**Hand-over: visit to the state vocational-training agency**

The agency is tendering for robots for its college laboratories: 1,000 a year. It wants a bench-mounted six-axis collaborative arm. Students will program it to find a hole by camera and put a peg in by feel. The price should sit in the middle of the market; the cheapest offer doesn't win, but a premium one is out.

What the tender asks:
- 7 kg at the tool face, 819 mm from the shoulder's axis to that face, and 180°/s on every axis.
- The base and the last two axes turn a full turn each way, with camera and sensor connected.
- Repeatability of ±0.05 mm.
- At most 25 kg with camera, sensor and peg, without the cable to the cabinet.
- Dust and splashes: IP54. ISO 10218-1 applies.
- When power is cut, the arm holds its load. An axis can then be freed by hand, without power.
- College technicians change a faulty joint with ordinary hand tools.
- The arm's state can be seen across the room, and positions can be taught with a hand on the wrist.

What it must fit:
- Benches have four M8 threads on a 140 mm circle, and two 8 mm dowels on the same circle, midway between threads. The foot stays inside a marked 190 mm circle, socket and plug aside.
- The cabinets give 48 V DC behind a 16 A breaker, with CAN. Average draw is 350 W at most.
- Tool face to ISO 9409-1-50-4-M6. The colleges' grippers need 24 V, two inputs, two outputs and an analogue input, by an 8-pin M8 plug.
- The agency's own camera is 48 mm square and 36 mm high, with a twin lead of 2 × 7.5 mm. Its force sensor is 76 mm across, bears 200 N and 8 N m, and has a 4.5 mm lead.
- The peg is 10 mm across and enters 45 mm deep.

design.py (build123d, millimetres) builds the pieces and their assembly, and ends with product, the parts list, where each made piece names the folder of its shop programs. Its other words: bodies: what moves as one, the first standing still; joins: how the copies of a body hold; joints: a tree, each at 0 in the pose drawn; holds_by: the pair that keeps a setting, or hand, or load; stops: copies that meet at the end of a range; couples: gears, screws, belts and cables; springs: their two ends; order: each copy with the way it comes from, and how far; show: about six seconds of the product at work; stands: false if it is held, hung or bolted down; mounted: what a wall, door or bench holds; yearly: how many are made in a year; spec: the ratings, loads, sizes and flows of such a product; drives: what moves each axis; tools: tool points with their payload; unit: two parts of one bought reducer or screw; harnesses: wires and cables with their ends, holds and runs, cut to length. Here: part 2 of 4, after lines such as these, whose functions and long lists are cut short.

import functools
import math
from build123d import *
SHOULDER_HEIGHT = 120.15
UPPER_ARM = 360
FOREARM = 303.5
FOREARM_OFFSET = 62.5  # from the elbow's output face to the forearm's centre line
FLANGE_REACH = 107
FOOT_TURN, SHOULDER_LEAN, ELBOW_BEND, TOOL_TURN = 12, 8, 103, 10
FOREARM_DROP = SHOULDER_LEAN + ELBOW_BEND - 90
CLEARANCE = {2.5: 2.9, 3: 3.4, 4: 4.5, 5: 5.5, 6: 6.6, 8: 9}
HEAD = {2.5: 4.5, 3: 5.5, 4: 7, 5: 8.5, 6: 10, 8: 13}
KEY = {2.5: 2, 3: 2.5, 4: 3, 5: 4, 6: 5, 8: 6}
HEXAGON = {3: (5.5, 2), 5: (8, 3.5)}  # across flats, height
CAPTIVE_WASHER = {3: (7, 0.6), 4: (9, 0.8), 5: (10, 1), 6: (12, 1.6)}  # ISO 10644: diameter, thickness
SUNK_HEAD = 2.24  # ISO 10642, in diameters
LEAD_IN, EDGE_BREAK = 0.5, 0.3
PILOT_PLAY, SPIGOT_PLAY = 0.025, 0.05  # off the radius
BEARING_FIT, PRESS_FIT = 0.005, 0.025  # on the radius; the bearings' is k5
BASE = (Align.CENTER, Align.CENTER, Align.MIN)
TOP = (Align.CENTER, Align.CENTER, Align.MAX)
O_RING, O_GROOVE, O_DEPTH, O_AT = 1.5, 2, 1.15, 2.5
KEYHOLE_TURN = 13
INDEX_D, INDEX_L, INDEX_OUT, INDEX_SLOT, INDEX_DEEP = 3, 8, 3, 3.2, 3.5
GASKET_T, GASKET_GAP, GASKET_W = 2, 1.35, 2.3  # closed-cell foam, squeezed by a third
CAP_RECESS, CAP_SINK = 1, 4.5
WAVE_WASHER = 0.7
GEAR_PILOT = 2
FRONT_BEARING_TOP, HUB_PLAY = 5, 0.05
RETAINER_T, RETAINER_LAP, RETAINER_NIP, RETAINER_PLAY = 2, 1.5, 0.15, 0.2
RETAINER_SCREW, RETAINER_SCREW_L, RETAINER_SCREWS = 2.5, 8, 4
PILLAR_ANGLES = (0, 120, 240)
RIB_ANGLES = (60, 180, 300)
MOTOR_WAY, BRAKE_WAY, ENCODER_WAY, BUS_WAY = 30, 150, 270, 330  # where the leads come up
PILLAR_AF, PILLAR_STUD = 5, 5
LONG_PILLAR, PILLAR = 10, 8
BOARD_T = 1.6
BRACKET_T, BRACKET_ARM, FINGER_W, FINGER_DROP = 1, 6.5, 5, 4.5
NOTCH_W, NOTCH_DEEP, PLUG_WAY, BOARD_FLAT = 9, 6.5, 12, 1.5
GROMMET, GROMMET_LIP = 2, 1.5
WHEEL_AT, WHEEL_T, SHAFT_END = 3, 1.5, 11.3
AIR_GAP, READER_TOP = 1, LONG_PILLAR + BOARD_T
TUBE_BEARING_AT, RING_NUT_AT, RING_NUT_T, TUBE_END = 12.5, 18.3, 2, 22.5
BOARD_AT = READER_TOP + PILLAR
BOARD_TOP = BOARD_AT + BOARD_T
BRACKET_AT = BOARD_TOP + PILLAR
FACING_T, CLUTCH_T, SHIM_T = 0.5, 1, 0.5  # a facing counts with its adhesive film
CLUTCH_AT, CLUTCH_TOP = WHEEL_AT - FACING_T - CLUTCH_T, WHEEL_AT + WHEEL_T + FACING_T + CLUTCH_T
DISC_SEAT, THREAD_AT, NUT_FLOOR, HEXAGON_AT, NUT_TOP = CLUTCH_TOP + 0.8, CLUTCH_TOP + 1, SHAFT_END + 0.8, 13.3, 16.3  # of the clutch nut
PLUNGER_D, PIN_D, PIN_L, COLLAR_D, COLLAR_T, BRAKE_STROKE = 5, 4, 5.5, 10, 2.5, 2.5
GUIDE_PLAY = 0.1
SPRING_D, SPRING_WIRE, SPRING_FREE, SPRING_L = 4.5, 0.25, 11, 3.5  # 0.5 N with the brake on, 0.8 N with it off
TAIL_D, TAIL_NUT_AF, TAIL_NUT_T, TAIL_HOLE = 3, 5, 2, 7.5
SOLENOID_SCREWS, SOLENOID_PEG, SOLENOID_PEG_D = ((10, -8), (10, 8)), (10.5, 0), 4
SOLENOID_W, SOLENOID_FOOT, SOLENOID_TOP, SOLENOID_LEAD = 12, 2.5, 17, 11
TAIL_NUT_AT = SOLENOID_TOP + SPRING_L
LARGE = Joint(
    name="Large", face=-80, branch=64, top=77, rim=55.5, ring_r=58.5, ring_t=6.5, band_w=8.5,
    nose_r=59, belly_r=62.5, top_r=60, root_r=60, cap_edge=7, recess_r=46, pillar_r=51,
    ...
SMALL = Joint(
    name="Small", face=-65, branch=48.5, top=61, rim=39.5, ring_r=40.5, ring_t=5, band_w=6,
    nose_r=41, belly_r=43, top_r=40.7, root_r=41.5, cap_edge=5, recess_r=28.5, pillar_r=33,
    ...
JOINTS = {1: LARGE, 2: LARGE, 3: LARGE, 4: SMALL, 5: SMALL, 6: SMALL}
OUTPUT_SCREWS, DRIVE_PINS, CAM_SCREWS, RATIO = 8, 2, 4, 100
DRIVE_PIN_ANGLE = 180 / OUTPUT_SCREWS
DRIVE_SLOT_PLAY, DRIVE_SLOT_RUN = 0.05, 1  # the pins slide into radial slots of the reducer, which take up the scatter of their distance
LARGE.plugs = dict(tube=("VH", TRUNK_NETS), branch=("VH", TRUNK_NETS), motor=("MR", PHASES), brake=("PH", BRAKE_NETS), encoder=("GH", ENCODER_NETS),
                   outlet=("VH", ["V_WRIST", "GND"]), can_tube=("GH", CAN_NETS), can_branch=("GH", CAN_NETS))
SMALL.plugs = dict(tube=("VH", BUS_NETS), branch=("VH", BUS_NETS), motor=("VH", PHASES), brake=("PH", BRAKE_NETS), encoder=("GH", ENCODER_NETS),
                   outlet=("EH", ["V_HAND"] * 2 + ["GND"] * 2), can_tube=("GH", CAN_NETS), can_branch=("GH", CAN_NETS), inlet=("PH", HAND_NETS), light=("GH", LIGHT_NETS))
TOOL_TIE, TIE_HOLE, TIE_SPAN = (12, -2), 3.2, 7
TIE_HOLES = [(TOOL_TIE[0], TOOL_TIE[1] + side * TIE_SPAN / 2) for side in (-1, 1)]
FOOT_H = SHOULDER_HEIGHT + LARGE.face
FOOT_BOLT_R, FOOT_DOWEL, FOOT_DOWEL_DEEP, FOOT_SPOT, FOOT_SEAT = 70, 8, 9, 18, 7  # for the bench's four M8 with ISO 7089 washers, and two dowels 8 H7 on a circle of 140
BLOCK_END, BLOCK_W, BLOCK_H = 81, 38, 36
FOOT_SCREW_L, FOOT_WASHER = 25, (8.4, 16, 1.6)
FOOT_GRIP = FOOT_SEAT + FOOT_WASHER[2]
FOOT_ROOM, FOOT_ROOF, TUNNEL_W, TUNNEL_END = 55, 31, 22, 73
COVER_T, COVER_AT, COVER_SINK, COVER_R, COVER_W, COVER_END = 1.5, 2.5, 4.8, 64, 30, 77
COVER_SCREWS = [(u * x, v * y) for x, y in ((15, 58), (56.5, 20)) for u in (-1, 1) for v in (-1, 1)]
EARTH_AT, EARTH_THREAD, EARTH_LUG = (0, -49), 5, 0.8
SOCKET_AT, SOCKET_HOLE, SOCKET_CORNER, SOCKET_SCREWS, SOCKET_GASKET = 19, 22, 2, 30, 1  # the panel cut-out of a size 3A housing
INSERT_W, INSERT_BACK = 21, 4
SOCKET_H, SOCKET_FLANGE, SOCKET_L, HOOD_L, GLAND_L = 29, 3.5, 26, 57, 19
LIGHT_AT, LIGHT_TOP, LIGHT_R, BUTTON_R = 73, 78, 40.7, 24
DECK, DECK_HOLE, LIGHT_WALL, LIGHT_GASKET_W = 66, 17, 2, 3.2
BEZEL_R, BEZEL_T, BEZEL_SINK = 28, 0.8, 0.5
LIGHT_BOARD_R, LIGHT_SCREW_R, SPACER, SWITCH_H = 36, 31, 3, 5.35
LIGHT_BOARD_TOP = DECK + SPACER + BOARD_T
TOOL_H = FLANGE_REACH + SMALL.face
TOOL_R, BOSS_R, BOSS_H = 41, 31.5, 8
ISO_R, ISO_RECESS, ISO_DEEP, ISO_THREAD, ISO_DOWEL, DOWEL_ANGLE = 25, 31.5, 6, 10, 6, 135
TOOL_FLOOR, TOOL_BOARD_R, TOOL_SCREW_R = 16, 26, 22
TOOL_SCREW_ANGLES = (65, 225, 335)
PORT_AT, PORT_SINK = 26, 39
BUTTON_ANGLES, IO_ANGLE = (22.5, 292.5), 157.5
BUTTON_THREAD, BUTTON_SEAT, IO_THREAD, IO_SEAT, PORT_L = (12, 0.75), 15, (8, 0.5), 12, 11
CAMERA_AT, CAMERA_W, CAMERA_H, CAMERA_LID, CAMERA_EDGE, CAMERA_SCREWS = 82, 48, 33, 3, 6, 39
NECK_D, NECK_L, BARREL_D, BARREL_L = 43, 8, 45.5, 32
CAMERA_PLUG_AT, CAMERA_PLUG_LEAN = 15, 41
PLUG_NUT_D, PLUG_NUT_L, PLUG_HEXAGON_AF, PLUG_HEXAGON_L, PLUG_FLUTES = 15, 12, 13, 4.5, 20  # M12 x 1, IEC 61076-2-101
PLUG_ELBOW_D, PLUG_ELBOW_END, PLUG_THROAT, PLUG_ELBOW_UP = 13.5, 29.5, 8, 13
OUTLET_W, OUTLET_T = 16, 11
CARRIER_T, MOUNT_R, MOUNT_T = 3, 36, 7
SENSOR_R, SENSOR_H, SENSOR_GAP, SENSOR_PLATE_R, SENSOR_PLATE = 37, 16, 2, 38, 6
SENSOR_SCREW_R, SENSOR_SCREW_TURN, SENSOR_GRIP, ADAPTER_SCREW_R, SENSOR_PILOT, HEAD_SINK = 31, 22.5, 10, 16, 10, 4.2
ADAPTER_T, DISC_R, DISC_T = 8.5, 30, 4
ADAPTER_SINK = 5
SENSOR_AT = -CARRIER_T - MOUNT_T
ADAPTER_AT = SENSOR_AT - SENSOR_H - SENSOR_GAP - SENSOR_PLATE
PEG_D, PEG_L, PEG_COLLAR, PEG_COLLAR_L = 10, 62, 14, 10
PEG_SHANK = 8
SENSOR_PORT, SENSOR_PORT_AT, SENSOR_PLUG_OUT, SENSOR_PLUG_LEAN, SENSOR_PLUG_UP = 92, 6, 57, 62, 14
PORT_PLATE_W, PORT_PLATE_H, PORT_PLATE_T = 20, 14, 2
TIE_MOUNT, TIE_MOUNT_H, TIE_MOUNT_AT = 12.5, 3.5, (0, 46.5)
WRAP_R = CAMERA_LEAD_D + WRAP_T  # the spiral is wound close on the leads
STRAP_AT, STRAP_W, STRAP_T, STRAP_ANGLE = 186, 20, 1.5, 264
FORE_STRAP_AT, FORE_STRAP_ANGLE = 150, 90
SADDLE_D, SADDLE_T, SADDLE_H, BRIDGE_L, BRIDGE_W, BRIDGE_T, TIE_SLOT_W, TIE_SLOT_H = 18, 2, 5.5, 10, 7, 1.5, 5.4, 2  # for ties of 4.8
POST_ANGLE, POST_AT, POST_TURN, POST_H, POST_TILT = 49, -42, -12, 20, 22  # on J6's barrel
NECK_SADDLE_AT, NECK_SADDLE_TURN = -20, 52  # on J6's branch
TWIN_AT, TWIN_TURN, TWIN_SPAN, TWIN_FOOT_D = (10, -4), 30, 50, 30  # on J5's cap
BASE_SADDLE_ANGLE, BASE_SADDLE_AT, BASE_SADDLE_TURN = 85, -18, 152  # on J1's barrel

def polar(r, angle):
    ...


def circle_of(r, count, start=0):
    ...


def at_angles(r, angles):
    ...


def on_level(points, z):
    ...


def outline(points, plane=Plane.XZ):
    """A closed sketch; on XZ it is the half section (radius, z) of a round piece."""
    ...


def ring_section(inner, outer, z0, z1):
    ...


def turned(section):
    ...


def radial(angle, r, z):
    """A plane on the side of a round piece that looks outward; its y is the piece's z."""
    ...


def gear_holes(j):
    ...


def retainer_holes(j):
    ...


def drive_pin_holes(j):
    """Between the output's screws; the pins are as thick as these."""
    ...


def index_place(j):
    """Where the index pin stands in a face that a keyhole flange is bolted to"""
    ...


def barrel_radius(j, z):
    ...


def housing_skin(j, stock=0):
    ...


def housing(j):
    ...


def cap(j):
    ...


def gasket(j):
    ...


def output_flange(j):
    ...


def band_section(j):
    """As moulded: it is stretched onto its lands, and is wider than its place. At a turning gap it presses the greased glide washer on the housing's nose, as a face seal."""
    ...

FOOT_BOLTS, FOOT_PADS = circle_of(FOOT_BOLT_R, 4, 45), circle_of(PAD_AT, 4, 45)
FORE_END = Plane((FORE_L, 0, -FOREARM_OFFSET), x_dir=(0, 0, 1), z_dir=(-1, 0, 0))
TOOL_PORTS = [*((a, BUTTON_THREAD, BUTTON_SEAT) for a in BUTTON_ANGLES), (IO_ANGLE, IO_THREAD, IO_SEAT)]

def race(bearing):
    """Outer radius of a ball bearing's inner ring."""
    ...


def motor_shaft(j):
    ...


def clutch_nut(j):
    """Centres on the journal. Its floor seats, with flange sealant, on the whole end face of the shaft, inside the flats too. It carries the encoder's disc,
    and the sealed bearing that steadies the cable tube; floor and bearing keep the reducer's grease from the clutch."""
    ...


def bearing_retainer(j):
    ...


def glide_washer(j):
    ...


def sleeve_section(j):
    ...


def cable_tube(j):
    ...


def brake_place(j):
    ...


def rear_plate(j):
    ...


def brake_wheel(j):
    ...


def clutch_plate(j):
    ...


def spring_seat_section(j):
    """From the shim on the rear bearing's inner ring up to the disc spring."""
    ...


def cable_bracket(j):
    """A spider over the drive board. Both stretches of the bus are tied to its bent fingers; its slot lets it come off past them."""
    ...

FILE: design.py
def drive_board(j):
    with BuildPart() as piece:
        with BuildSketch():
            Circle(j.board_r)
            Circle(j.tube_seat + 3.5, mode=Mode.SUBTRACT)
            with Locations(polar(j.plunger_r, BRAKE_WAY)):
                Circle(TAIL_HOLE / 2, mode=Mode.SUBTRACT)
            with Locations((-j.board_r, 0)):  # clears the cap's lowest lug
                Rectangle(2 * BOARD_FLAT, j.board_r, mode=Mode.SUBTRACT)
            for angle in (MOTOR_WAY, BRAKE_WAY, ENCODER_WAY):
                with Locations(polar(j.board_r, angle)):
                    SlotOverall(2 * NOTCH_DEEP, NOTCH_W, rotation=angle, mode=Mode.SUBTRACT)
            with Locations(polar(j.way_r + 10, BUS_WAY)):
                SlotCenterToCenter(20, PLUG_WAY, rotation=BUS_WAY, mode=Mode.SUBTRACT)
            with Locations(at_angles(j.pillar_r, PILLAR_ANGLES)):
                Circle(1.6, mode=Mode.SUBTRACT)
        extrude(amount=BOARD_T)
    return piece.part


def make_tool_board():
    with BuildPart() as piece:
        Cylinder(TOOL_BOARD_R, BOARD_T, align=BASE)
        with Locations(at_angles(TOOL_SCREW_R, TOOL_SCREW_ANGLES)):
            Hole(1.6)
        with Locations(TIE_HOLES):
            Hole(TIE_HOLE / 2)
    return piece.part


def make_light_board():
    with BuildPart() as piece:
        with BuildSketch():
            Circle(LIGHT_BOARD_R)
            with PolarLocations(SMALL.pillar_r + 5, len(PILLAR_ANGLES)):
                SlotCenterToCenter(10, 10, mode=Mode.SUBTRACT)
            with Locations(at_angles(LIGHT_SCREW_R, RIB_ANGLES)):
                Circle(1.35, mode=Mode.SUBTRACT)
        extrude(amount=BOARD_T)
    return piece.part


# ---- Light ring and its button
def make_light_ring():
    under, skirt, sink = LIGHT_TOP - LIGHT_WALL, LIGHT_BOARD_TOP + 1.5, LIGHT_TOP - CAP_SINK
    with BuildPart() as piece:
        revolve(outline([(LIGHT_R, LIGHT_AT), (LIGHT_R - 0.2, LIGHT_TOP, -4), (BEZEL_R + 0.2, LIGHT_TOP), (BEZEL_R + 0.15, LIGHT_TOP - BEZEL_SINK),
                         (BUTTON_R + 0.2, LIGHT_TOP - BEZEL_SINK), (BUTTON_R + 0.1, skirt), (BUTTON_R + 1.7, skirt),
                         (BUTTON_R + 1.8, under, -0.5), (LIGHT_R - LIGHT_WALL - 0.1, under, -2), (LIGHT_R - LIGHT_WALL, LIGHT_AT)]), Axis.Z)
        with Locations(at_angles(SMALL.pillar_r, PILLAR_ANGLES)):
            add(turned([(0, DECK), (3.3, DECK), (3.4, sink - 2), (4.3, sink - 2), (4.4, under + 0.5), (0, under + 0.5)]))
            add(turned([(0, DECK), (1.8, DECK), (1.7, sink), (3, sink), (3.1, LIGHT_TOP), (0, LIGHT_TOP)]), mode=Mode.SUBTRACT)
    return piece.part


BUTTON_OUTSIDE = [(BUTTON_R + 2, LIGHT_BOARD_TOP), (BUTTON_R + 1.9, LIGHT_BOARD_TOP + 2), (BUTTON_R, LIGHT_BOARD_TOP + 2), (BUTTON_R - 0.1, LIGHT_TOP, -0.8),
                  (6, LIGHT_TOP), (5.5, LIGHT_TOP + 0.8, -0.5), (0, LIGHT_TOP + 0.8)]
BUTTON_INSIDE = [(0, LIGHT_BOARD_TOP + SWITCH_H), (3, LIGHT_BOARD_TOP + SWITCH_H), (3.5, LIGHT_TOP - 1.5), (BUTTON_R - 2.1, LIGHT_TOP - 1.5, -0.5), (BUTTON_R - 2, LIGHT_BOARD_TOP)]


def make_button_bezel():
    return turned(ring_section(BUTTON_R + 0.2, BEZEL_R, 0, BEZEL_T))


def make_light_gasket():
    return turned(ring_section(LIGHT_R - LIGHT_GASKET_W, LIGHT_R, 0, GASKET_T))


def make_cap_button():
    return turned(BUTTON_OUTSIDE + BUTTON_INSIDE)


# ---- Made pieces of the tool
CAMERA_HOLES = [(CAMERA_AT + x * CAMERA_SCREWS / 2, y * CAMERA_SCREWS / 2) for x in (-1, 1) for y in (-1, 1)]
SENSOR_HOLES = circle_of(SENSOR_SCREW_R, 4, SENSOR_SCREW_TURN)
ADAPTER_HOLES = circle_of(ADAPTER_SCREW_R, 4, 45)
MOUNT_OUTSIDE = [(SENSOR_PILOT - PILOT_PLAY, -1.8, LEAD_IN), (SENSOR_PILOT - PILOT_PLAY, 0), (MOUNT_R, 0, LEAD_IN), (MOUNT_R, MOUNT_T, LEAD_IN),
                 (ISO_RECESS / 2 - PILOT_PLAY, MOUNT_T), (ISO_RECESS / 2 - PILOT_PLAY, MOUNT_T + CARRIER_T + 4, LEAD_IN)]
ADAPTER_OUTSIDE = [(BOSS_R, 0, LEAD_IN), (BOSS_R, ADAPTER_T, LEAD_IN), (SENSOR_PILOT - PILOT_PLAY, ADAPTER_T), (SENSOR_PILOT - PILOT_PLAY, ADAPTER_T + 1.8, LEAD_IN)]
DISC_OUTSIDE = [(DISC_R, 0), (DISC_R, DISC_T, 0.8)]
PEG_OUTSIDE = [(PEG_D / 2, -PEG_L, 1), (PEG_D / 2, -PEG_COLLAR_L), (PEG_COLLAR / 2, -PEG_COLLAR_L, LEAD_IN), (PEG_COLLAR / 2, 0),
               (PEG_SHANK / 2 - PILOT_PLAY, 0), (PEG_SHANK / 2 - PILOT_PLAY, DISC_T + 4, LEAD_IN)]


def make_camera_bracket():
    with BuildPart() as piece:
        with BuildSketch():
            Circle(BOSS_R)
            RectangleRounded(CAMERA_AT + CAMERA_W / 2, CAMERA_W, CAMERA_EDGE - 2, align=(Align.MIN, Align.CENTER))
        extrude(amount=CARRIER_T)
        Hole(ISO_RECESS / 2 + 0.15)
        with Locations(circle_of(ISO_R, 4) + [polar(ISO_R, DOWEL_ANGLE)]):
            Hole(CLEARANCE[6] / 2)
        with Locations((CAMERA_AT, 0)):
            Hole(NECK_D / 2 + 0.2)
        with Locations(CAMERA_HOLES):
            Hole(CLEARANCE[3] / 2)
    return piece.part


def make_sensor_mount():
    with BuildPart() as piece:
        revolve(outline([(0, MOUNT_OUTSIDE[0][1]), *MOUNT_OUTSIDE, (0, MOUNT_OUTSIDE[-1][1])]), Axis.Z)
        with Locations(circle_of(ISO_R, 4)):
            Hole(CLEARANCE[6] / 2)
            Cylinder(HEAD[6] / 2 + 0.5, HEAD_SINK, align=BASE, mode=Mode.SUBTRACT)
        with Locations(polar(ISO_R, DOWEL_ANGLE)):
            Hole(ISO_DOWEL / 2 + 0.05)
        with Locations(SENSOR_HOLES):  # M4
            Hole(2)
    return piece.part


def make_peg_adapter():
    with BuildPart() as piece:
        revolve(outline([(PEG_SHANK / 2, 0), *ADAPTER_OUTSIDE, (PEG_SHANK / 2, ADAPTER_OUTSIDE[-1][1])]), Axis.Z)
        with Locations(ADAPTER_HOLES):
            Hole(CLEARANCE[4] / 2)
            Cylinder(HEAD[4] / 2 + 0.5, ADAPTER_SINK, align=BASE, mode=Mode.SUBTRACT)
        with Locations(circle_of(ISO_R, 4)):
            Hole(3)  # M6
    return piece.part


def make_peg_disc():
    with BuildPart() as piece:
        revolve(outline([(PEG_SHANK / 2, 0), *DISC_OUTSIDE, (PEG_SHANK / 2, DISC_T)]), Axis.Z)
        with Locations(circle_of(ISO_R, 4)):
            Hole(CLEARANCE[6] / 2)
    return piece.part


def make_peg():
    return turned([(0, -PEG_L), *PEG_OUTSIDE, (0, PEG_OUTSIDE[-1][1])])


# ---- The made pieces that come in two sizes
def make_large_housing():
    return housing(LARGE)


def make_small_housing():
    return housing(SMALL)


def make_large_cap():
    return cap(LARGE)


def make_small_cap():
    return cap(SMALL)


def make_large_gasket():
    return gasket(LARGE)


def make_small_gasket():
    return gasket(SMALL)


def make_large_output_flange():
    return output_flange(LARGE)


def make_small_output_flange():
    return output_flange(SMALL)


def make_large_band():
    return turned(band_section(LARGE))


def make_small_band():
    return turned(band_section(SMALL))


def make_large_glide_washer():
    return glide_washer(LARGE)


def make_small_glide_washer():
    return glide_washer(SMALL)


def make_large_motor_shaft():
    return motor_shaft(LARGE)


def make_small_motor_shaft():
    return motor_shaft(SMALL)


def make_large_bearing_retainer():
    return bearing_retainer(LARGE)


def make_small_bearing_retainer():
    return bearing_retainer(SMALL)


def make_large_rotor_sleeve():
    return turned(sleeve_section(LARGE))


def make_small_rotor_sleeve():
    return turned(sleeve_section(SMALL))


def make_large_cable_tube():
    return cable_tube(LARGE)


def make_small_cable_tube():
    return cable_tube(SMALL)


def make_large_rear_plate():
    return rear_plate(LARGE)


def make_small_rear_plate():
    return rear_plate(SMALL)


def make_large_brake_wheel():
    return brake_wheel(LARGE)


def make_small_brake_wheel():
    return brake_wheel(SMALL)


def make_large_clutch_plate():
    return clutch_plate(LARGE)


def make_small_clutch_plate():
    return clutch_plate(SMALL)


def make_large_clutch_nut():
    return clutch_nut(LARGE)


def make_small_clutch_nut():
    return clutch_nut(SMALL)


def make_large_spring_seat():
    return turned(spring_seat_section(LARGE))


def make_small_spring_seat():
    return turned(spring_seat_section(SMALL))


def make_large_cable_bracket():
    return cable_bracket(LARGE)


def make_small_cable_bracket():
    return cable_bracket(SMALL)


def make_large_drive_board():
    return drive_board(LARGE)


def make_small_drive_board():
    return drive_board(SMALL)


# ---- Bought parts of a joint
# Ball bearings and screws have catalogue sizes, and so have the reducers' flanges, pilots and bolt circles (size 25: 107, 67, ten M5 on 96;
# size 17: 79, 48, eight M4 on 71). The reducers' hollow outputs, the motors, encoders and solenoid are suppliers' builds for such joints
def stator(j):
    bore, low, high = j.rotor_r + 0.5, j.stack_at - j.end_turns, j.stack_top + j.end_turns
    r, wound = j.stator_r - 0.02, j.stator_r - 2.5
    return turned([(bore, j.stack_at), (bore + 1, j.stack_at), (bore + 1, low, -2), (wound, low, -2), (wound, j.stack_at), (r, j.stack_at),
                   (r, j.stack_top), (wound, j.stack_top), (wound, high, -0.8), (bore + 1, high, -2), (bore + 1, j.stack_top), (bore, j.stack_top)])


def rotor(j):
    return turned(ring_section(j.rotor_seat + 0.02, j.rotor_r, j.stack_at, j.stack_top))


def ball_track(bearing, play=0):
    r, w = race(bearing) + play, bearing[2]
    return [(r, 0), (r, 0.3 * w), (r + 0.2 * w, w / 2), (r, 0.7 * w), (r, w)]


def inner_ring(bearing):
    return turned([(bearing[0] / 2, 0, 0.2), *ball_track(bearing), (bearing[0] / 2, bearing[2], 0.2)])


def outer_ring(bearing):
    return turned([(bearing[1] / 2, 0, 0.3), (bearing[1] / 2, bearing[2], 0.3), *ball_track(bearing, 0.05)[::-1]])


def wave_washer(j):
    return turned(ring_section(j.rear_bearing[1] / 2 - 2, j.rear_bearing[1] / 2 - 0.4, 0, WAVE_WASHER))


def disc_spring(j):
    (outer, inner, t), height = j.disc_spring, j.spring_fitted + 0.2
    return turned([(inner / 2, 0), (outer / 2, height - t), (outer / 2, height), (inner / 2, t)])


def clutch_shim(j):
    return turned(ring_section(j.journal + SPIGOT_PLAY, race(j.rear_bearing), 0, SHIM_T))


def facing(j):
    return turned(ring_section(j.journal + 0.5, j.clutch_r, 0, FACING_T))


def roller_track(j, play=0):
    middle, half = j.gear_face + 5 + j.roller_w / 2, j.roller_w / 4
    return [(j.output_r + play, middle - half), (j.output_r + half + play, middle), (j.output_r + play, middle + half)]


def roller_inner(j):
    back = j.gear_face + j.roller_w + 2
    with BuildPart() as piece:
        revolve(outline([(j.tube_r + 1, j.gear_face), (j.output_r, j.gear_face, LEAD_IN), *roller_track(j), (j.output_r, back), (j.tube_r + 1, back)]), Axis.Z)
        with Locations(on_level(circle_of(j.output_screw_r, OUTPUT_SCREWS), j.gear_face)):
            Cylinder(j.output_screw / 2, 10, align=BASE, mode=Mode.SUBTRACT)
        with BuildSketch(Plane.XY.offset(j.gear_face)):
            with PolarLocations(j.output_screw_r, DRIVE_PINS, DRIVE_PIN_ANGLE):
                SlotCenterToCenter(DRIVE_SLOT_RUN, j.output_screw + DRIVE_SLOT_PLAY)
        extrude(amount=j.hub_t + 1, mode=Mode.SUBTRACT)
    return piece.part


def roller_outer(j):
    front, bore = j.gear_face + 3.5, j.output_r + 0.05
    return turned([(bore, front + 3), (j.output_r + 3.5, front + 3), (j.output_r + 3.5, front), (j.roller_r, front, LEAD_IN),
                   (j.roller_r, front + j.roller_w), (bore, front + j.roller_w), *roller_track(j, 0.05)[::-1]])


def output_seal(j):
    r, z = j.output_r, j.gear_face + 3.5
    return turned([(r + 0.8, z), (r + 3.5, z), (r + 3.5, z + 3), (r + 2.6, z + 3), (r + 2.6, z + 1), (r + 1.4, z + 1), (r + 0.7, z + 2.6), (r - 0.15, z + 2.2)])


def circular_spline(j):
    front, flange, recess = j.gear_face + 3.5 + j.roller_w, j.web - j.gear_t, j.web - GEAR_PILOT - 0.5
    with BuildPart() as piece:
        revolve(outline([(j.cup_r + 2, front), (j.roller_r, front), (j.roller_r, flange), (j.gear_r, flange, LEAD_IN), (j.gear_r, j.web, LEAD_IN), (j.output_r, j.web, LEAD_IN),
                         (j.output_r, recess), (j.cup_r + 0.1, recess), (j.cup_r + 0.1, flange), (j.cup_r + 2, flange)]), Axis.Z)
        with Locations(on_level(gear_holes(j), j.web)):
            Cylinder(CLEARANCE[j.gear_screw] / 2, j.gear_t, align=TOP, mode=Mode.SUBTRACT)
    return piece.part


def flexspline(j):
    boss, mouth, hub = j.gear_face + j.roller_w + 2, j.web - 3, 0.65 * j.cup_r
    return turned([(j.tube_r + 1, boss), (hub, boss), (hub, boss + 2.4), (j.cup_r, boss + 2.4, -1.2), (j.cup_r, mouth), (j.cup_r - 0.6, mouth), (j.cup_r - 0.6, boss + 3, -0.6), (j.tube_r + 1, boss + 3)])


def wave_generator(j):
    front, back, r, pilot = j.shaft_at - j.cam_t, j.web - 3, j.cup_r - 0.65, j.front_bearing[0] / 2 + 0.01
    hub, hub_end = race(j.front_bearing), j.bearing_at - HUB_PLAY
    with BuildPart() as piece:
        revolve(outline([(j.shaft_bore, front), (r - 5, front), (r - 5, front + 1), (r - 1.5, front + 1), (r - 1.5, front), (r, front, LEAD_IN), (r, back),
                         (hub, back), (hub, hub_end), (pilot, hub_end, 0.3), (pilot, j.shaft_at), (j.shaft_bore, j.shaft_at)]), Axis.Z)
        with Locations(on_level(circle_of(j.cam_screw_r, CAM_SCREWS), j.shaft_at)):
            Hole(CLEARANCE[j.cam_screw] / 2)
    return piece.part


def encoder_disc(j):
    return turned(ring_section(j.nut_r + PILOT_PLAY, j.disc_r, j.plate + DISC_SEAT, j.plate + LONG_PILLAR - AIR_GAP))


def encoder_ring(j):
    """A bell over the clutch nut; its hub is clamped between the tube's bearing and the ring nut."""
    low, hub, top = j.plate + READER_TOP + AIR_GAP, j.plate + TUBE_BEARING_AT + j.tube_bearing[2], j.plate + RING_NUT_AT
    bore, heel, bell = j.tube_seat + BEARING_FIT, race(j.tube_bearing), j.nut_r + 0.7
    return turned([(bore, hub, 0.2), (heel, hub), (heel, hub + 0.6), (bell, hub + 0.6), (bell, low), (j.disc_r, low), (j.disc_r, low + 1.5),
                   (bell + 1.2, low + 1.5), (bell + 1.2, top, 0.8), (bore, top)])


def encoder_reader(j):
    with BuildPart() as piece:
        with BuildSketch():
            Circle(j.disc_r + 3)
            with PolarLocations(j.pillar_r / 2, len(PILLAR_ANGLES)):
                SlotCenterToCenter(j.pillar_r, 6)
            with Locations(polar((j.board_r - 13) / 2, ENCODER_WAY)):
                Rectangle(j.board_r - 13, 12, rotation=ENCODER_WAY)
            Circle(j.nut_r + 0.7, mode=Mode.SUBTRACT)
            with Locations(polar(j.plunger_r, BRAKE_WAY)):
                Rectangle(SOLENOID_W + 1, SOLENOID_W + 1, rotation=BRAKE_WAY, mode=Mode.SUBTRACT)
            with Locations(at_angles(j.pillar_r, PILLAR_ANGLES)):
                Circle(1.6, mode=Mode.SUBTRACT)
        extrude(amount=BOARD_T)
        with Locations(radial(ENCODER_WAY, j.board_r - 13, BOARD_T + 1.25)):
            Box(10, 2.5, 4, align=TOP)
    return piece.part


def grommet(j):
    grip = round(0.975 * j.tube_seat, 2)
    return turned([(grip, -GROMMET), (j.tube_seat + 1.5, -GROMMET), (j.tube_seat + 1.5, GROMMET_LIP, -1), (j.tube_bore, GROMMET_LIP, -1), (j.tube_bore, 0), (grip, 0)])


def o_ring(j):
    with BuildPart() as piece:
        Torus(j.spigot_r - O_DEPTH + O_RING / 2 - 0.1, O_RING / 2)
    return piece.part


def make_brake_solenoid():
    """Its steel frame guides the plunger above the wheel, and passes the blow into the rear plate by a peg."""
    nose, half, leg, toe = COLLAR_T + BRAKE_STROKE, SOLENOID_W / 2, COLLAR_D / 2 + 0.5, SOLENOID_PEG[0] + 3
    with BuildPart() as piece:
        extrude(outline([(-half, CLUTCH_TOP + 0.5), (1.5 - half, CLUTCH_TOP + 0.5), (1.5 - half, nose), (half, nose), (half, SOLENOID_TOP), (-half, SOLENOID_TOP)]), half, both=True)
        extrude(outline([(leg, 0), (toe, 0), (toe, SOLENOID_FOOT), (leg, nose + 4)]), 4.5, both=True)
        with Locations(((leg + toe) / 2, 0)):
            Box(toe - leg, 22, SOLENOID_FOOT, align=BASE)
        with Locations(SOLENOID_PEG):
            add(turned([(0, -3), (SOLENOID_PEG_D / 2 - 0.01, -3, 0.3), (SOLENOID_PEG_D / 2 - 0.01, 0), (0, 0)]))
        with Locations(*SOLENOID_SCREWS):
            Cylinder(CLEARANCE[3] / 2, SOLENOID_FOOT, align=BASE, mode=Mode.SUBTRACT)
        Cylinder((PLUNGER_D + GUIDE_PLAY) / 2, SOLENOID_TOP - 1, align=BASE, mode=Mode.SUBTRACT)
        Hole(TAIL_D / 2 + GUIDE_PLAY)
    return piece.part


def make_brake_spring():
    return turned(ring_section(SPRING_D / 2 - SPRING_WIRE, SPRING_D / 2, 0, SPRING_L))


def make_brake_plunger():
    """With the brake off its collar lies on the rear plate, and its tip is 1 clear of the winding. The tail stands through the drive board, to be pressed by hand."""
    pin, r, tail, top, end = (PIN_D - GUIDE_PLAY) / 2, PLUNGER_D / 2, TAIL_D / 2, SOLENOID_TOP - 1.5 - BRAKE_STROKE, TAIL_NUT_AT + TAIL_NUT_T + 0.5
    return turned([(0, -PIN_L), (pin, -PIN_L, 0.3), (pin, 0), (COLLAR_D / 2, 0), (COLLAR_D / 2, COLLAR_T), (r, COLLAR_T), (r, top), (tail, top),
                   (tail, TAIL_NUT_AT), (1.25, TAIL_NUT_AT), (1.25, end, 0.3), (0, end)])


def nut(d, across, height):
    with BuildPart() as piece:
        with BuildSketch():
            RegularPolygon(across / 2, 6, major_radius=False)
        extrude(amount=height)
        Hole(d / 2)
    return piece.part


def dowel(d, length):
    return turned([(0, 0), (d / 2, 0, 0.1 * d), (d / 2, length, 0.1 * d), (0, length)])


def pillar(length):
    with BuildPart() as piece:
        with BuildSketch():
            RegularPolygon(PILLAR_AF / 2, 6, major_radius=False, rotation=30)
        extrude(amount=length)
        Cylinder(1.5, PILLAR_STUD, align=TOP)
        with Locations((0, 0, length)):
            Hole(1.5, length - 1)
    return piece.part


def cap_screw(d, length, head=None):
    head = head or d
    with BuildPart() as piece:
        revolve(outline([(0, -length), (d / 2, -length, 0.1 * d), (d / 2, 0), (HEAD[d] / 2, 0), (HEAD[d] / 2, head, 0.1 * d), (0, head)]), Axis.Z)
        with BuildSketch(Plane.XY.offset(head)):
            RegularPolygon(KEY[d] / 2, 6, major_radius=False)
        extrude(amount=-0.55 * head, mode=Mode.SUBTRACT)
    return piece.part


def flange_screw(d, length):
    """A socket screw with its captive, hardened washer."""
    washer, t = CAPTIVE_WASHER[d]
    with BuildPart() as piece:
        Cylinder(washer / 2, t, align=BASE)
        with Locations((0, 0, t)):
            add(cap_screw(d, length))
    return piece.part


def sunk_screw(d, length):
    head = SUNK_HEAD * d / 2
    with BuildPart() as piece:
        revolve(outline([(0, -length), (d / 2, -length, 0.1 * d), (d / 2, d / 2 - head), (head, 0), (0, 0)]), Axis.Z)
        with BuildSketch():
            RegularPolygon(0.3 * d, 6, major_radius=False)
        extrude(amount=-0.44 * d, mode=Mode.SUBTRACT)
    return piece.part


def hexagon_bolt(d, length):
    """With its captive washer, which spans the keyhole's slot."""
    washer, t = CAPTIVE_WASHER[d]
    with BuildPart() as piece:
        revolve(outline([(0, t - length), (d / 2, t - length, 0.12 * d), (d / 2, 0), (washer / 2, 0), (washer / 2, t), (0, t)]), Axis.Z)
        with BuildSketch(Plane.XY.offset(t)):
            RegularPolygon(HEXAGON[d][0] / 2, 6, major_radius=False)
        extrude(amount=HEXAGON[d][1])
    return piece.part


# ---- Bought parts outside; sockets and plugs stand along z on the face that they are fixed to
def make_base_socket():
    with BuildPart() as piece:
        with BuildSketch(Plane.XY.offset(SOCKET_GASKET)):
            RectangleRounded(BLOCK_W, SOCKET_H, 3)
        extrude(amount=SOCKET_FLANGE - SOCKET_GASKET)
        with BuildSketch(Plane.XY.offset(SOCKET_GASKET)):
            RectangleRounded(24, 25, 3)
        extrude(amount=SOCKET_L - SOCKET_GASKET)
        with BuildSketch(Plane.XY.offset(-INSERT_BACK)):
            RectangleRounded(INSERT_W, INSERT_W, 1)
        extrude(amount=INSERT_BACK + SOCKET_GASKET)
        with Locations((0, 0, SOCKET_L)):
            Box(21, 21, 10, align=TOP, mode=Mode.SUBTRACT)
        with GridLocations(SOCKET_SCREWS, 0, 2, 1):
            Hole(CLEARANCE[3] / 2)
        with Locations((0, 0, 13)):
            Cylinder(2, 31, rotation=(90, 0, 0))
    return piece.part

def make_socket_gasket():
    with BuildPart() as piece:
        with BuildSketch():
            RectangleRounded(BLOCK_W, SOCKET_H, 3)
            RectangleRounded(INSERT_W, INSERT_W, 1, mode=Mode.SUBTRACT)
            with GridLocations(SOCKET_SCREWS, 0, 2, 1):
                Circle(CLEARANCE[3] / 2, mode=Mode.SUBTRACT)
        extrude(amount=SOCKET_GASKET + 0.2)
    return piece.part


def make_tie_mount():
    with BuildPart() as piece:
        Box(TIE_MOUNT, TIE_MOUNT, 1, align=TOP)
        Box(7, 4, TIE_MOUNT_H, align=TOP)
        with Locations((0, 0, -1)):
            Box(3.4, 4, 1.5, align=TOP, mode=Mode.SUBTRACT)
    return piece.part


def make_base_plug():
    with BuildPart() as piece:
        with BuildSketch():
            RectangleRounded(26, 26, 3)
        extrude(amount=16)
        with BuildSketch(Plane.XY.offset(16)):
            RectangleRounded(25, 25, 3)
        extrude(amount=HOOD_L - 16, taper=2)
        Box(20.8, 20.8, 9.5, align=TOP)
        with Locations((0, 0, 10)):
            Cylinder(2, 31, rotation=(90, 0, 0))
        with Locations((0, 0, HOOD_L)):
            Hole(8, 8)
    return piece.part


def make_plug_latch():
    with BuildPart() as piece:
        extrude(outline([(-5, 8, -3), (5, 8, -3), (5, 28, -3), (15, 30), (15, 42), (-5, 42, -3)]), 14.7, both=True)
        with Locations((-1.2, 0, 25)):
            Box(30, 27, 40, mode=Mode.SUBTRACT)
        with Locations((0, 0, 13), (0, 0, SOCKET_L + 10)):
            Cylinder(2.05, 31, rotation=(90, 0, 0), mode=Mode.SUBTRACT)
            Box(6, 31, 3.4, align=(Align.MAX, Align.CENTER, Align.CENTER), mode=Mode.SUBTRACT)
    return piece.part


def make_plug_gland():
    with BuildPart() as piece:
        revolve(outline([(0, -6), (8, -6), (8, GLAND_L, -2.5), (0, GLAND_L)]), Axis.Z)
        for z, height in ((0, 3), (7, 8)):
            with BuildSketch(Plane.XY.offset(z)):
                RegularPolygon(9, 6, major_radius=False)
            extrude(amount=height)
    return piece.part


def make_tool_button():
    r = BUTTON_THREAD[0] / 2
    return turned([(0, -PORT_L), (r, -PORT_L, LEAD_IN), (r, 0), (7, 0), (7, 1.8, LEAD_IN), (4.6, 1.8), (4.6, 0.8), (4.2, 0.8), (4.2, 2, -0.5), (0, 2)])


def make_tool_socket():
    r = IO_THREAD[0] / 2
    with BuildPart() as piece:
        revolve(outline([(0, -PORT_L), (r, -PORT_L, LEAD_IN), (r, 0), (5.5, 0), (5.5, 3, LEAD_IN), (3.8, 3), (3.8, 0.5), (2.8, 0.5), (2.8, 2.5), (0, 2.5)]), Axis.Z)
        with Locations(on_level(circle_of(1.9, 7) + [(0, 0)], 2.5)):
            Hole(0.35, 4)
    return piece.part


def make_camera():
    with BuildPart() as piece:
        with BuildSketch():
            RectangleRounded(CAMERA_W, CAMERA_W, CAMERA_EDGE)
        extrude(amount=CAMERA_H)
        revolve(outline([(0, 0), (NECK_D / 2, 0), (NECK_D / 2, -NECK_L), (20, -NECK_L), (20, -NECK_L - 5), (14, -NECK_L - 5), (14, -NECK_L - 25, 1), (0, -NECK_L - 25)]), Axis.Z)
        with GridLocations(CAMERA_SCREWS, CAMERA_SCREWS, 2, 2):
            Cylinder(1.5, 7, align=BASE, mode=Mode.SUBTRACT)
        with Locations(radial(90, CAMERA_W / 2, CAMERA_PLUG_AT)):
            Cylinder(8, 1.5, align=BASE)
            Cylinder(6, 8, align=BASE)
    return piece.part


def make_camera_lid():
    with BuildPart() as piece:
        with BuildSketch():
            RectangleRounded(CAMERA_W, CAMERA_W, CAMERA_EDGE)
        extrude(amount=CAMERA_LID)
        fillet(piece.edges().group_by(Axis.Z)[-1], 1.2)
    return piece.part


def make_lens_barrel():
    r, line = BARREL_D / 2, 8 - BARREL_L
    return turned([(20, 0), (r, 0, LEAD_IN), (r, line + 0.3), (r - 0.3, line), (r, line - 0.3), (r, -BARREL_L, 0.8), (19, -BARREL_L, LEAD_IN), (19, 2 - BARREL_L), (20, 2 - BARREL_L)])


def angled_plug(thread, nut_d, nut_l, body_d, out, up):
    """A screwed round plug whose cable leaves along y."""
    with BuildPart() as piece:
        with BuildSketch():
            RegularPolygon(nut_d / 2, 12)
        extrude(amount=nut_l)
        Cylinder(body_d / 2 - 1, out, align=BASE)
        with Locations((0, 0, out)):
            with Locations(Rot(-90, 0, 0)):
                add(turned([(0, -body_d / 2), (body_d / 2, -body_d / 2, -2), (body_d / 2, body_d / 2), (body_d / 2 - 1.5, up, -1), (0, up)]))
        Cylinder(thread / 2, 7, align=BASE, mode=Mode.SUBTRACT)
    return piece.part


PLUG_ELBOW_AT = PLUG_NUT_L + PLUG_HEXAGON_L
OUTLET = Pos(0, PLUG_ELBOW_UP, PLUG_ELBOW_END - OUTLET_W / 2) * Rot(-90, 0, 0)


def make_camera_plug_nut():
    r = PLUG_NUT_D / 2
    with BuildPart() as piece:
        with BuildSketch(Plane.XY.offset(PLUG_NUT_L)):
            RegularPolygon(PLUG_HEXAGON_AF / 2, 6, major_radius=False)
            Circle(r - 0.2, mode=Mode.INTERSECT)
        extrude(amount=PLUG_HEXAGON_L)
        revolve(outline([(0, 7), (6, 7), (6, 0), (r, 0, LEAD_IN), (r, PLUG_NUT_L, 1.2), (0, PLUG_NUT_L)]), Axis.Z)
        with PolarLocations(r + 0.1, PLUG_FLUTES):
            Cylinder(0.55, PLUG_NUT_L - 0.3, align=BASE, mode=Mode.SUBTRACT)
        for z in (2, 6.5):
            revolve(outline(ring_section(r - 0.6, r + 1, z, z + 1)), Axis.Z, mode=Mode.SUBTRACT)
    return piece.part


def make_camera_plug():
    """The moulded elbow: a barrel with a flat end, and a riser that widens over the nut to take the twin lead."""
    r, length = PLUG_ELBOW_D / 2, PLUG_ELBOW_END - PLUG_ELBOW_AT
    with BuildPart() as piece:
        for y in (0, PLUG_THROAT):
            with BuildSketch(Plane(Pos(0, y, PLUG_ELBOW_AT + length / 2) * Rot(-90, 0, 0))):
                RectangleRounded(PLUG_ELBOW_D - 0.5, length, 2)
        with BuildSketch(Plane(OUTLET)):
            RectangleRounded(OUTLET_T, OUTLET_W, 3.5)
        loft(ruled=True)
        revolve(outline([(0, PLUG_ELBOW_AT), (r, PLUG_ELBOW_AT, -0.5), (r, PLUG_ELBOW_END, -1), (0, PLUG_ELBOW_END)]), Axis.Z)
    return piece.part


def sensor_slice(section):
    """The sensor's parts hang from z = 0 and share the four sunk holes for its screws."""
    with BuildPart() as piece:
        revolve(outline(section), Axis.Z)
        with Locations(on_level(SENSOR_HOLES, -SENSOR_GRIP)):
            Cylinder(CLEARANCE[4] / 2, SENSOR_GRIP, align=BASE, mode=Mode.SUBTRACT)
            Cylinder(HEAD[4] / 2 + 0.3, 30, align=TOP, mode=Mode.SUBTRACT)
    return piece.part


def make_force_sensor():
    with BuildPart() as piece:
        add(sensor_slice([(0, -2), (SENSOR_PILOT, -2), (SENSOR_PILOT, 0, LEAD_IN), (SENSOR_R, 0, LEAD_IN), (SENSOR_R, -SENSOR_H), (0, -SENSOR_H)]))
        with Locations(radial(SENSOR_PORT, SENSOR_R, -SENSOR_PORT_AT)):
            add(turned([(0, -1), (3.5, -1), (3.5, 5), (5, 5, LEAD_IN), (5, 12, LEAD_IN), (2.5, 12), (2.5, 18), (0, 18)]))
            with Locations(on_level(circle_of(5.1, 16), 5)):  # the coupling nut's knurl
                Cylinder(0.45, 4.5, align=BASE, mode=Mode.SUBTRACT)
    return piece.part


def make_sensor_port():
    """The black plate round the sensor's socket, with its four screw heads."""
    with BuildPart() as piece:
        with Locations(radial(SENSOR_PORT, SENSOR_R + PORT_PLATE_T, -SENSOR_H / 2)):
            Box(PORT_PLATE_W, PORT_PLATE_H, 2 * PORT_PLATE_T, align=TOP)
            with GridLocations(PORT_PLATE_W - 4, PORT_PLATE_H - 4, 2, 2):
                add(turned([(0, 0), (1.5, 0), (1.5, 1.2, -0.6), (0, 1.2)]))
        Cylinder(SENSOR_R, SENSOR_H, align=TOP, mode=Mode.SUBTRACT)
        with Locations(radial(SENSOR_PORT, SENSOR_R, -SENSOR_PORT_AT)):
            Hole(3.5)
    return piece.part


def make_sensor_seal():
    return sensor_slice([(0, -SENSOR_H), (SENSOR_R - 0.3, -SENSOR_H), (SENSOR_R - 0.3, -SENSOR_H - SENSOR_GAP), (0, -SENSOR_H - SENSOR_GAP)])


def make_sensor_plate():
    top, face = -SENSOR_H - SENSOR_GAP, ADAPTER_AT - SENSOR_AT
    with BuildPart() as piece:
        add(sensor_slice([(0, top), (SENSOR_PLATE_R, top, LEAD_IN), (SENSOR_PLATE_R, face, LEAD_IN), (SENSOR_PILOT, face, LEAD_IN), (SENSOR_PILOT, face + 2), (0, face + 2)]))
        with Locations(on_level(ADAPTER_HOLES, face)):
            Cylinder(2, 5.5, align=BASE, mode=Mode.SUBTRACT)
    return piece.part


def strap(r):
    """Hook-and-loop tape round a link of that radius and the wrapped leads beside it."""
    far = r + WRAP_R
    lean = math.degrees(math.acos((r - WRAP_R) / far))
    with BuildPart() as piece:
        for grow, mode in ((STRAP_T, Mode.ADD), (0, Mode.SUBTRACT)):
            (x0, y0), (x1, y1) = polar(r + grow, lean), polar(WRAP_R + grow, lean)
            with BuildSketch():
                with BuildLine():
                    ThreePointArc((x0, y0), (-r - grow, 0), (x0, -y0))
                    Line((x0, -y0), (far + x1, -y1))
                    ThreePointArc((far + x1, -y1), (far + WRAP_R + grow, 0), (far + x1, y1))
                    Line((far + x1, y1), (x0, y0))
                make_face()
            extrude(amount=STRAP_W / 2, both=True, mode=mode)
    return piece.part


def on_barrel(j, angle, z, turn):
    """A saddle's place in its joint's frame: z out of the skin, x along the leads."""
    return radial(angle, barrel_radius(j, z), z).location * Rot(0, 0, turn)


POST = on_barrel(SMALL, POST_ANGLE, POST_AT, POST_TURN)
BASE_SADDLE = on_barrel(LARGE, BASE_SADDLE_ANGLE, BASE_SADDLE_AT, BASE_SADDLE_TURN)
NECK_SADDLE = Plane.YZ.offset(SMALL.branch).location * radial(0, (SMALL.root_r + SMALL.ring_r) / 2, NECK_SADDLE_AT).location * Rot(0, 0, NECK_SADDLE_TURN)
SADDLE_TOP, POST_TOP = Pos(0, 0, SADDLE_H), Pos(0, 0, POST_H) * Rot(0, POST_TILT, 0)


def tie_saddle(j, place, top=SADDLE_TOP):
    """A bridge for a cable tie, on a concave foot that is bonded to the scuffed paint with two-part structural acrylic"""
    with BuildPart() as piece:
        with Locations((0, 0, SADDLE_T)):
            Cylinder(SADDLE_D / 2, 2 * SADDLE_T, align=TOP)
        ends = [(top * Pos(side * BRIDGE_L / 2, 0)).position for side in (1, -1)]
        extrude(outline([(-BRIDGE_L / 2, 0), (BRIDGE_L / 2, 0), *((end.X, end.Z, -0.8) for end in ends)]), BRIDGE_W / 2, both=True)
        with Locations(Pos(0, 0, -BRIDGE_T) * top):
            Box(TIE_SLOT_W, BRIDGE_W, TIE_SLOT_H, align=TOP, mode=Mode.SUBTRACT)
        add(place.inverse() * housing_skin(j), mode=Mode.SUBTRACT)
    return piece.part


def make_twin_tie_mount():
    with BuildPart() as piece:
        with Locations((0, 0, SADDLE_T / 2)):
            Box(BRIDGE_L, TWIN_SPAN - BRIDGE_W - 2 * TIE_SLOT_H, SADDLE_T, align=BASE)
            with GridLocations(0, TWIN_SPAN, 1, 2):
                Box(BRIDGE_L, BRIDGE_W, SADDLE_H - SADDLE_T / 2, align=BASE)
            with GridLocations((BRIDGE_L + TIE_SLOT_W) / 2, 0, 2, 1):
                Box((BRIDGE_L - TIE_SLOT_W) / 2, TWIN_SPAN, SADDLE_H - SADDLE_T, align=BASE)
        Cylinder(TWIN_FOOT_D / 2, SADDLE_T, align=BASE)
        with Locations((0, 0, SADDLE_H - BRIDGE_T)):
            with GridLocations(0, TWIN_SPAN, 1, 2):
                Box(TIE_SLOT_W, BRIDGE_W, SADDLE_H, align=TOP, mode=Mode.SUBTRACT)
    return piece.part


# ---- Where everything stands
def frames():
    up, out = Vector(0, *polar(1, 90 + SHOULDER_LEAN)), Vector(0, *polar(1, 180 + FOREARM_DROP))
    side, back, step = Vector(1, 0, 0), Vector(0, 1, 0), SMALL.branch - SMALL.face
    shoulder = Vector(LARGE.branch - LARGE.face, 0, SHOULDER_HEIGHT)
    elbow = shoulder + up * UPPER_ARM
    wrist = elbow + out * FOREARM + side * (LARGE.face - FOREARM_OFFSET)
    planes = [Plane.XY.offset(SHOULDER_HEIGHT), Plane(shoulder, up, side), Plane(elbow, -up, side), Plane(wrist, -out, -side),
              Plane(wrist + side * step, -side, back), Plane(wrist + (side - back) * step, back, (0, 0, 1))]
    return {n: plane.location for n, plane in zip(JOINTS, planes)}


FRAME = frames()
BRANCH = {n: FRAME[n] * Plane.YZ.offset(j.branch).location for n, j in JOINTS.items()}
FOOT = Rot(0, 0, FOOT_TURN)
FORE = FRAME[3] * Pos(0, 0, LARGE.face) * Rot(0, 0, ELBOW_BEND - 180)
TOOL = FRAME[6] * Pos(0, 0, -FLANGE_REACH) * Rot(0, 0, 180 + TOOL_TURN)
OUTPUT = {1: FOOT * Pos(0, 0, FOOT_H), 2: BRANCH[1], 3: FORE, 4: BRANCH[5], 5: BRANCH[6], 6: TOOL * Pos(0, 0, TOOL_H)}
SOCKET = FOOT * radial(0, BLOCK_END, SOCKET_AT).location
CAMERA = TOOL * Pos(CAMERA_AT, 0, 0)
SENSOR = TOOL * Pos(0, 0, SENSOR_AT)
CAMERA_PLUG = CAMERA * radial(90, CAMERA_W / 2 + 1.5, CAMERA_PLUG_AT).location * Rot(0, 0, CAMERA_PLUG_LEAN)
SENSOR_PLUG = SENSOR * radial(SENSOR_PORT, SENSOR_R + 12, -SENSOR_PORT_AT).location * Rot(0, 0, SENSOR_PLUG_LEAN)
STRAP = BRANCH[2] * Pos(0, 0, STRAP_AT - LARGE.branch) * Rot(0, 0, STRAP_ANGLE)
FORE_STRAP = FORE * FORE_END.location * Pos(0, 0, FORE_STRAP_AT) * Rot(0, 0, FORE_STRAP_ANGLE)
TWIN = FRAME[5] * Pos(*TWIN_AT, SMALL.top - CAP_RECESS) * Rot(0, 0, TWIN_TURN)
PORT = {angle: TOOL * radial(angle, PORT_SINK, PORT_AT).location for angle, _, _ in TOOL_PORTS}
OVER = Rot(180, 0, 0)

LINKS = ["base", "shoulder", "upper arm", "forearm", "wrist 1", "wrist 2", "tool"]
HOUSED_IN = {1: "shoulder", 2: "upper arm", 3: "upper arm", 4: "forearm", 5: "wrist 1", 6: "wrist 2"}
OUTPUT_ON = {1: "base", 2: "shoulder", 3: "forearm", 4: "wrist 1", 5: "wrist 2", 6: "tool"}

places, bodies, joins, order, unit = {}, {link: [] for link in LINKS}, [], [], {n: {} for n in JOINTS}


def point(frame, x=0, y=0, z=0):
    return [round(v, 3) for v in (frame * Pos(x, y, z)).position]


def way(frame, x=0, y=0, z=1):
    return [round(v, 6) for v in (frame * Pos(x, y, z)).position - frame.position]


def put(piece, body, *locations):
    """Notes where copies of a piece stand and what they move with, and gives their names."""
    known = places.setdefault(piece, [])
    names = [f"{piece}-{len(known) + k + 1}" for k in range(len(locations))]
    known.extend(locations)
    bodies.setdefault(body, []).extend(names)
    return names


def pattern(frame, points, z, turn=Location()):
    return [frame * Pos(x, y, z) * turn for x, y in points]


def screws(d, length, body, locations, kind="Screw"):
    return {"put": put(f"{kind} M{d}x{length}", body, *locations), "from": way(locations[0]), "travel": length + 90}


def step(names, frame, side=1, travel=170):
    return {"put": names, "from": way(frame, z=side), "travel": travel}


def joint_unit(n):
    """Places the pieces of one joint, and builds it on the bench."""
    j, at, flange, got = JOINTS[n], FRAME[n], OUTPUT[n], unit[n]
    fixed, output, spinning, slipping = HOUSED_IN[n], OUTPUT_ON[n], f"rotor {n}", f"wheel {n}"
    out, plate, brake, pillars = flange * Pos(0, 0, -j.face), at * Pos(0, 0, j.plate), at * brake_place(j), at_angles(j.pillar_r, PILLAR_ANGLES)

    def one(piece, body, location, sized=True):
        names = put(f"{j.name} {piece}" if sized else piece.capitalize(), body, location)
        got[piece] = names[0]
        return names

    def join(a, b, how):
        joins.append([got[a], got[b], how])

    front, rear, steady = at * Pos(0, 0, j.bearing_at), at * Pos(0, 0, j.rear_at), plate * Pos(0, 0, TUBE_BEARING_AT)
    order.append({"group": f"rotor {n}", "steps": [
        {"put": one("motor shaft", spinning, at)},
        step(one("rotor", spinning, at), at),
        step(one("rotor sleeve", spinning, at * Pos(0, 0, j.stack_top)), at),
        step(one("rear bearing inner", spinning, rear) + one("rear bearing outer", fixed, rear), at)]})
    pins = put(f"{j.name} drive pin", output, *pattern(out, drive_pin_holes(j), j.gear_face - j.hub_t))
    order.append({"group": f"output {n}", "steps": [
        {"put": one("output flange", output, flange)},
        step(pins, at, 1, 40),
        step(one("cable tube", output, out), at),
        step(one("grommet", output, out * Pos(0, 0, j.tube_at) * OVER), at, -1),
        step(one("glide washer", output, flange * Pos(0, 0, j.collar)), at)]})
    join("grommet", "cable tube", "press")
    wheel = [{"put": one("brake wheel", slipping, plate * Pos(0, 0, WHEEL_AT))}]
    for z, side in ((WHEEL_AT + WHEEL_T, 1), (WHEEL_AT - FACING_T, -1)):
        wheel.append(step(one("facing", slipping, plate * Pos(0, 0, z)), at, side, 20))
        join("facing", "brake wheel", "glue")
    order.append({"group": slipping, "steps": wheel})
    order.append({"group": f"nut {n}", "steps": [{"put": one("clutch nut", spinning, plate)}, step(one("encoder disc", spinning, at), at, 1, 20)]})
    order.append({"group": f"solenoid {n}", "steps": [
        {"put": one("brake solenoid", fixed, brake, False) + one("brake plunger", f"plunger {n}", brake, False)},
        step(one("brake spring", fixed, brake * Pos(0, 0, SOLENOID_TOP), False), at, 1, 20),
        step(one("brake nut", f"plunger {n}", brake * Pos(0, 0, TAIL_NUT_AT), False), at, 1, 20)]})
    order.append({"group": f"joint {n}", "steps": [
        {"put": one("housing", fixed, at)},
        step(one("front bearing inner", spinning, front) + one("front bearing outer", fixed, front), at),
        step(one("bearing retainer", fixed, at * Pos(0, 0, j.shoulder)), at),
        screws(RETAINER_SCREW, RETAINER_SCREW_L, fixed, pattern(at, retainer_holes(j), j.shoulder + RETAINER_T), "Sunk screw"),
        step(one("stator", fixed, at), at),
        step([f"@rotor {n}"], at),
        step(one("wave washer", fixed, rear * Pos(0, 0, j.rear_bearing[2])), at),
        step(one("rear plate", fixed, at), at),
        screws(j.plate_screw, 12, fixed, pattern(plate, at_angles(j.plate_screw_r, RIB_ANGLES), 0)),
        step(one("wave generator", spinning, at), at, -1),
        screws(j.cam_screw, j.cam_screw_l, spinning, pattern(at, circle_of(j.cam_screw_r, CAM_SCREWS), j.shaft_at - j.cam_t, OVER)),
        step(one("circular spline", fixed, at) + one("flexspline", output, out) + one("roller bearing outer", fixed, at)
             + one("roller bearing inner", output, out) + one("output seal", fixed, at), at, -1),
        screws(j.gear_screw, j.gear_screw_l, fixed, pattern(at, gear_holes(j), j.web - j.gear_t, OVER)),
        step([f"@output {n}"], at, -1),
        screws(j.output_screw, j.output_screw_l, output, pattern(out, circle_of(j.output_screw_r, OUTPUT_SCREWS), j.gear_face - j.hub_t, OVER), "Flange screw"),
        step(one("O ring", output, flange * Pos(0, 0, -O_AT)), at, -1, 20),
        step(one("clutch shim", spinning, rear * Pos(0, 0, j.rear_bearing[2])), at),
        step(one("spring seat", spinning, rear * Pos(0, 0, j.rear_bearing[2] + SHIM_T)), at),
        step(one("disc spring", spinning, plate * Pos(0, 0, CLUTCH_AT - j.spring_fitted)), at),
        step(one("clutch plate", spinning, plate * Pos(0, 0, CLUTCH_AT)), at),
        step([f"@{slipping}"], at),
        step(put(f"{j.name} clutch plate", spinning, plate * Pos(0, 0, CLUTCH_TOP - CLUTCH_T)), at),
        step([f"@nut {n}"], at),
        step(one("tube bearing inner", output, steady) + one("tube bearing outer", spinning, steady), at),
        step([f"@solenoid {n}"], at),
        screws(3, 6, fixed, pattern(brake, SOLENOID_SCREWS, SOLENOID_FOOT)),
        step(put("Long pillar", fixed, *pattern(plate, pillars, 0)), at),
        step(one("encoder reader", fixed, plate * Pos(0, 0, LONG_PILLAR)), at),
        step(put("Pillar", fixed, *pattern(plate, pillars, READER_TOP)), at),
        step(one("encoder ring", output, out), at),
        step(one("ring nut", output, out * Pos(0, 0, j.plate + RING_NUT_AT)), at),
        step(one("grommet", output, out * Pos(0, 0, j.plate + TUBE_END)), at),
        step(one("drive board", fixed, plate * Pos(0, 0, BOARD_AT)), at),
        step(put("Pillar", fixed, *pattern(plate, pillars, BOARD_TOP)), at),
        step(one("cable bracket", fixed, plate * Pos(0, 0, BRACKET_AT)), at),
        step(put("Pillar", fixed, *pattern(plate, pillars, BRACKET_AT + BRACKET_T)), at)]})
    for a, b in (("front bearing inner", "motor shaft"), ("rear bearing inner", "motor shaft"), ("cable tube", "output flange"), ("grommet", "cable tube")):
        join(a, b, "press")
    for a, b in (("stator", "housing"), ("rotor", "motor shaft"), ("rotor sleeve", "motor shaft"), ("encoder disc", "clutch nut")):
        join(a, b, "glue")
    joins.extend([pin, got["output flange"], "press"] for pin in pins)


def bolts(j, face, body):
    """The index pin and the bolts of an interface. These are started before the keyholes go over them, and tightened from the side with an open spanner after the twist."""
    pin = put("Index pin", body, face * index_place(j) * Pos(0, 0, INDEX_OUT - INDEX_L))
    ring = [face * Rot(0, 0, 360 * k / j.bolts) * Pos(j.bolt_r, 0, j.seat) * Rot(0, 0, 30) for k in range(j.bolts)]
    return [step(pin, face, 1, 20), screws(j.bolt, j.bolt_l, body, ring, "Bolt")]


def twist_on(names, face, side):
    """side: 1 if the keyholes come to the bolts, -1 if the bolts come to the keyholes."""
    return {**step(names, face, side, 40), "turn": {"at": point(face), "axis": way(face), "angle": -side * KEYHOLE_TURN}}


def into_the_pockets(names):
    """In from the side, under the first joint's belly, and down into the foot's pockets."""
    return [{"put": [name], "path": [way(FOOT, z=FOOT_SCREW_L + 5), way(FOOT, x, y, 0)]} for name, (x, y) in zip(names, FOOT_BOLTS)]


def with_bolts(name, first, j, face, body):
    order.append({"group": name, "steps": [*first, *bolts(j, face, body)]})
    order.append(twist_on([f"@{name}"], face, -1))


for n in JOINTS:
    joint_unit(n)

BENCH_SCREWS = put("Bench screw", "base", *pattern(FOOT, FOOT_BOLTS, FOOT_GRIP))
order += [
    {"put": put("Foot", "base", FOOT)},
    step(put("Tie mount", "base", FOOT * Pos(*TIE_MOUNT_AT, FOOT_ROOF)), FOOT, -1, 40),
    *bolts(LARGE, OUTPUT[1], "base"),
    twist_on(["@joint 1"], OUTPUT[1], 1),
    step(put("Base socket", "base", SOCKET) + put("Socket gasket", "base", SOCKET), SOCKET, 1, 45),
    screws(3, 10, "base", pattern(SOCKET, circle_of(SOCKET_SCREWS / 2, 2), SOCKET_FLANGE)),
    screws(3, 5, "base", pattern(FOOT, [EARTH_AT], FOOT_ROOF - EARTH_LUG, OVER)),
    {"group": "foot cover", "steps": [{"put": put("Foot cover", "base", FOOT * Pos(0, 0, COVER_AT))},
                                      step(put("Foot gasket", "base", FOOT * Pos(0, 0, COVER_AT + COVER_T)), FOOT, 1, 20)]},
    step(["@foot cover"], FOOT, -1, 20),
    screws(3, 8, "base", pattern(FOOT, COVER_SCREWS, COVER_AT, OVER), "Low screw"),
    *into_the_pockets(put("Bench washer", "base", *pattern(FOOT, FOOT_BOLTS, FOOT_SEAT))),
    *into_the_pockets(BENCH_SCREWS),
    *bolts(LARGE, BRANCH[1], "shoulder"),
    twist_on(["@joint 2"], BRANCH[1], 1),
    *bolts(LARGE, BRANCH[2], "upper arm"),
    {"group": "upper arm", "steps": [
        {"put": put("Upper arm", "upper arm", BRANCH[2])},
        *(step(put("Large O ring", "upper arm", BRANCH[n] * Pos(0, 0, -O_AT)), BRANCH[n], -1, 20) for n in (2, 3))]},
    twist_on(["@upper arm"], BRANCH[2], 1)]
with_bolts("elbow", [{"put": ["@joint 3"]}], LARGE, BRANCH[3], "upper arm")
with_bolts("forearm", [{"put": put("Forearm", "forearm", FORE)}, step(put("Small O ring", "forearm", BRANCH[4] * Pos(0, 0, -O_AT)), BRANCH[4], -1, 20)], LARGE, FORE, "forearm")
for n in (4, 5, 6):
    with_bolts(f"wrist {n - 3}", [{"put": [f"@joint {n}"]}], SMALL, BRANCH[n], HOUSED_IN[n])
with_bolts("tool flange", [
    {"put": put("Tool flange", "tool", TOOL)},
    step(put("Spacer", "tool", *pattern(TOOL, at_angles(TOOL_SCREW_R, TOOL_SCREW_ANGLES), TOOL_FLOOR)), TOOL),
    step(put("Tool board", "tool", TOOL * Pos(0, 0, TOOL_FLOOR + SPACER)), TOOL),
    screws(3, 10, "tool", pattern(TOOL, at_angles(TOOL_SCREW_R, TOOL_SCREW_ANGLES), TOOL_FLOOR + SPACER + BOARD_T)),
    *(step(put("Tool socket" if angle == IO_ANGLE else "Tool button", "tool", port), port) for angle, port in PORT.items())], SMALL, OUTPUT[6], "tool")

PINNED = ["Foot-1", *(unit[n]["housing"] for n in (1, 2, 3)), "Forearm-1", *(unit[n]["housing"] for n in (4, 5, 6)), "Tool flange-1"]
joins += [[f"Index pin-{k}", copy, "press"] for k, copy in enumerate(PINNED, 1)]
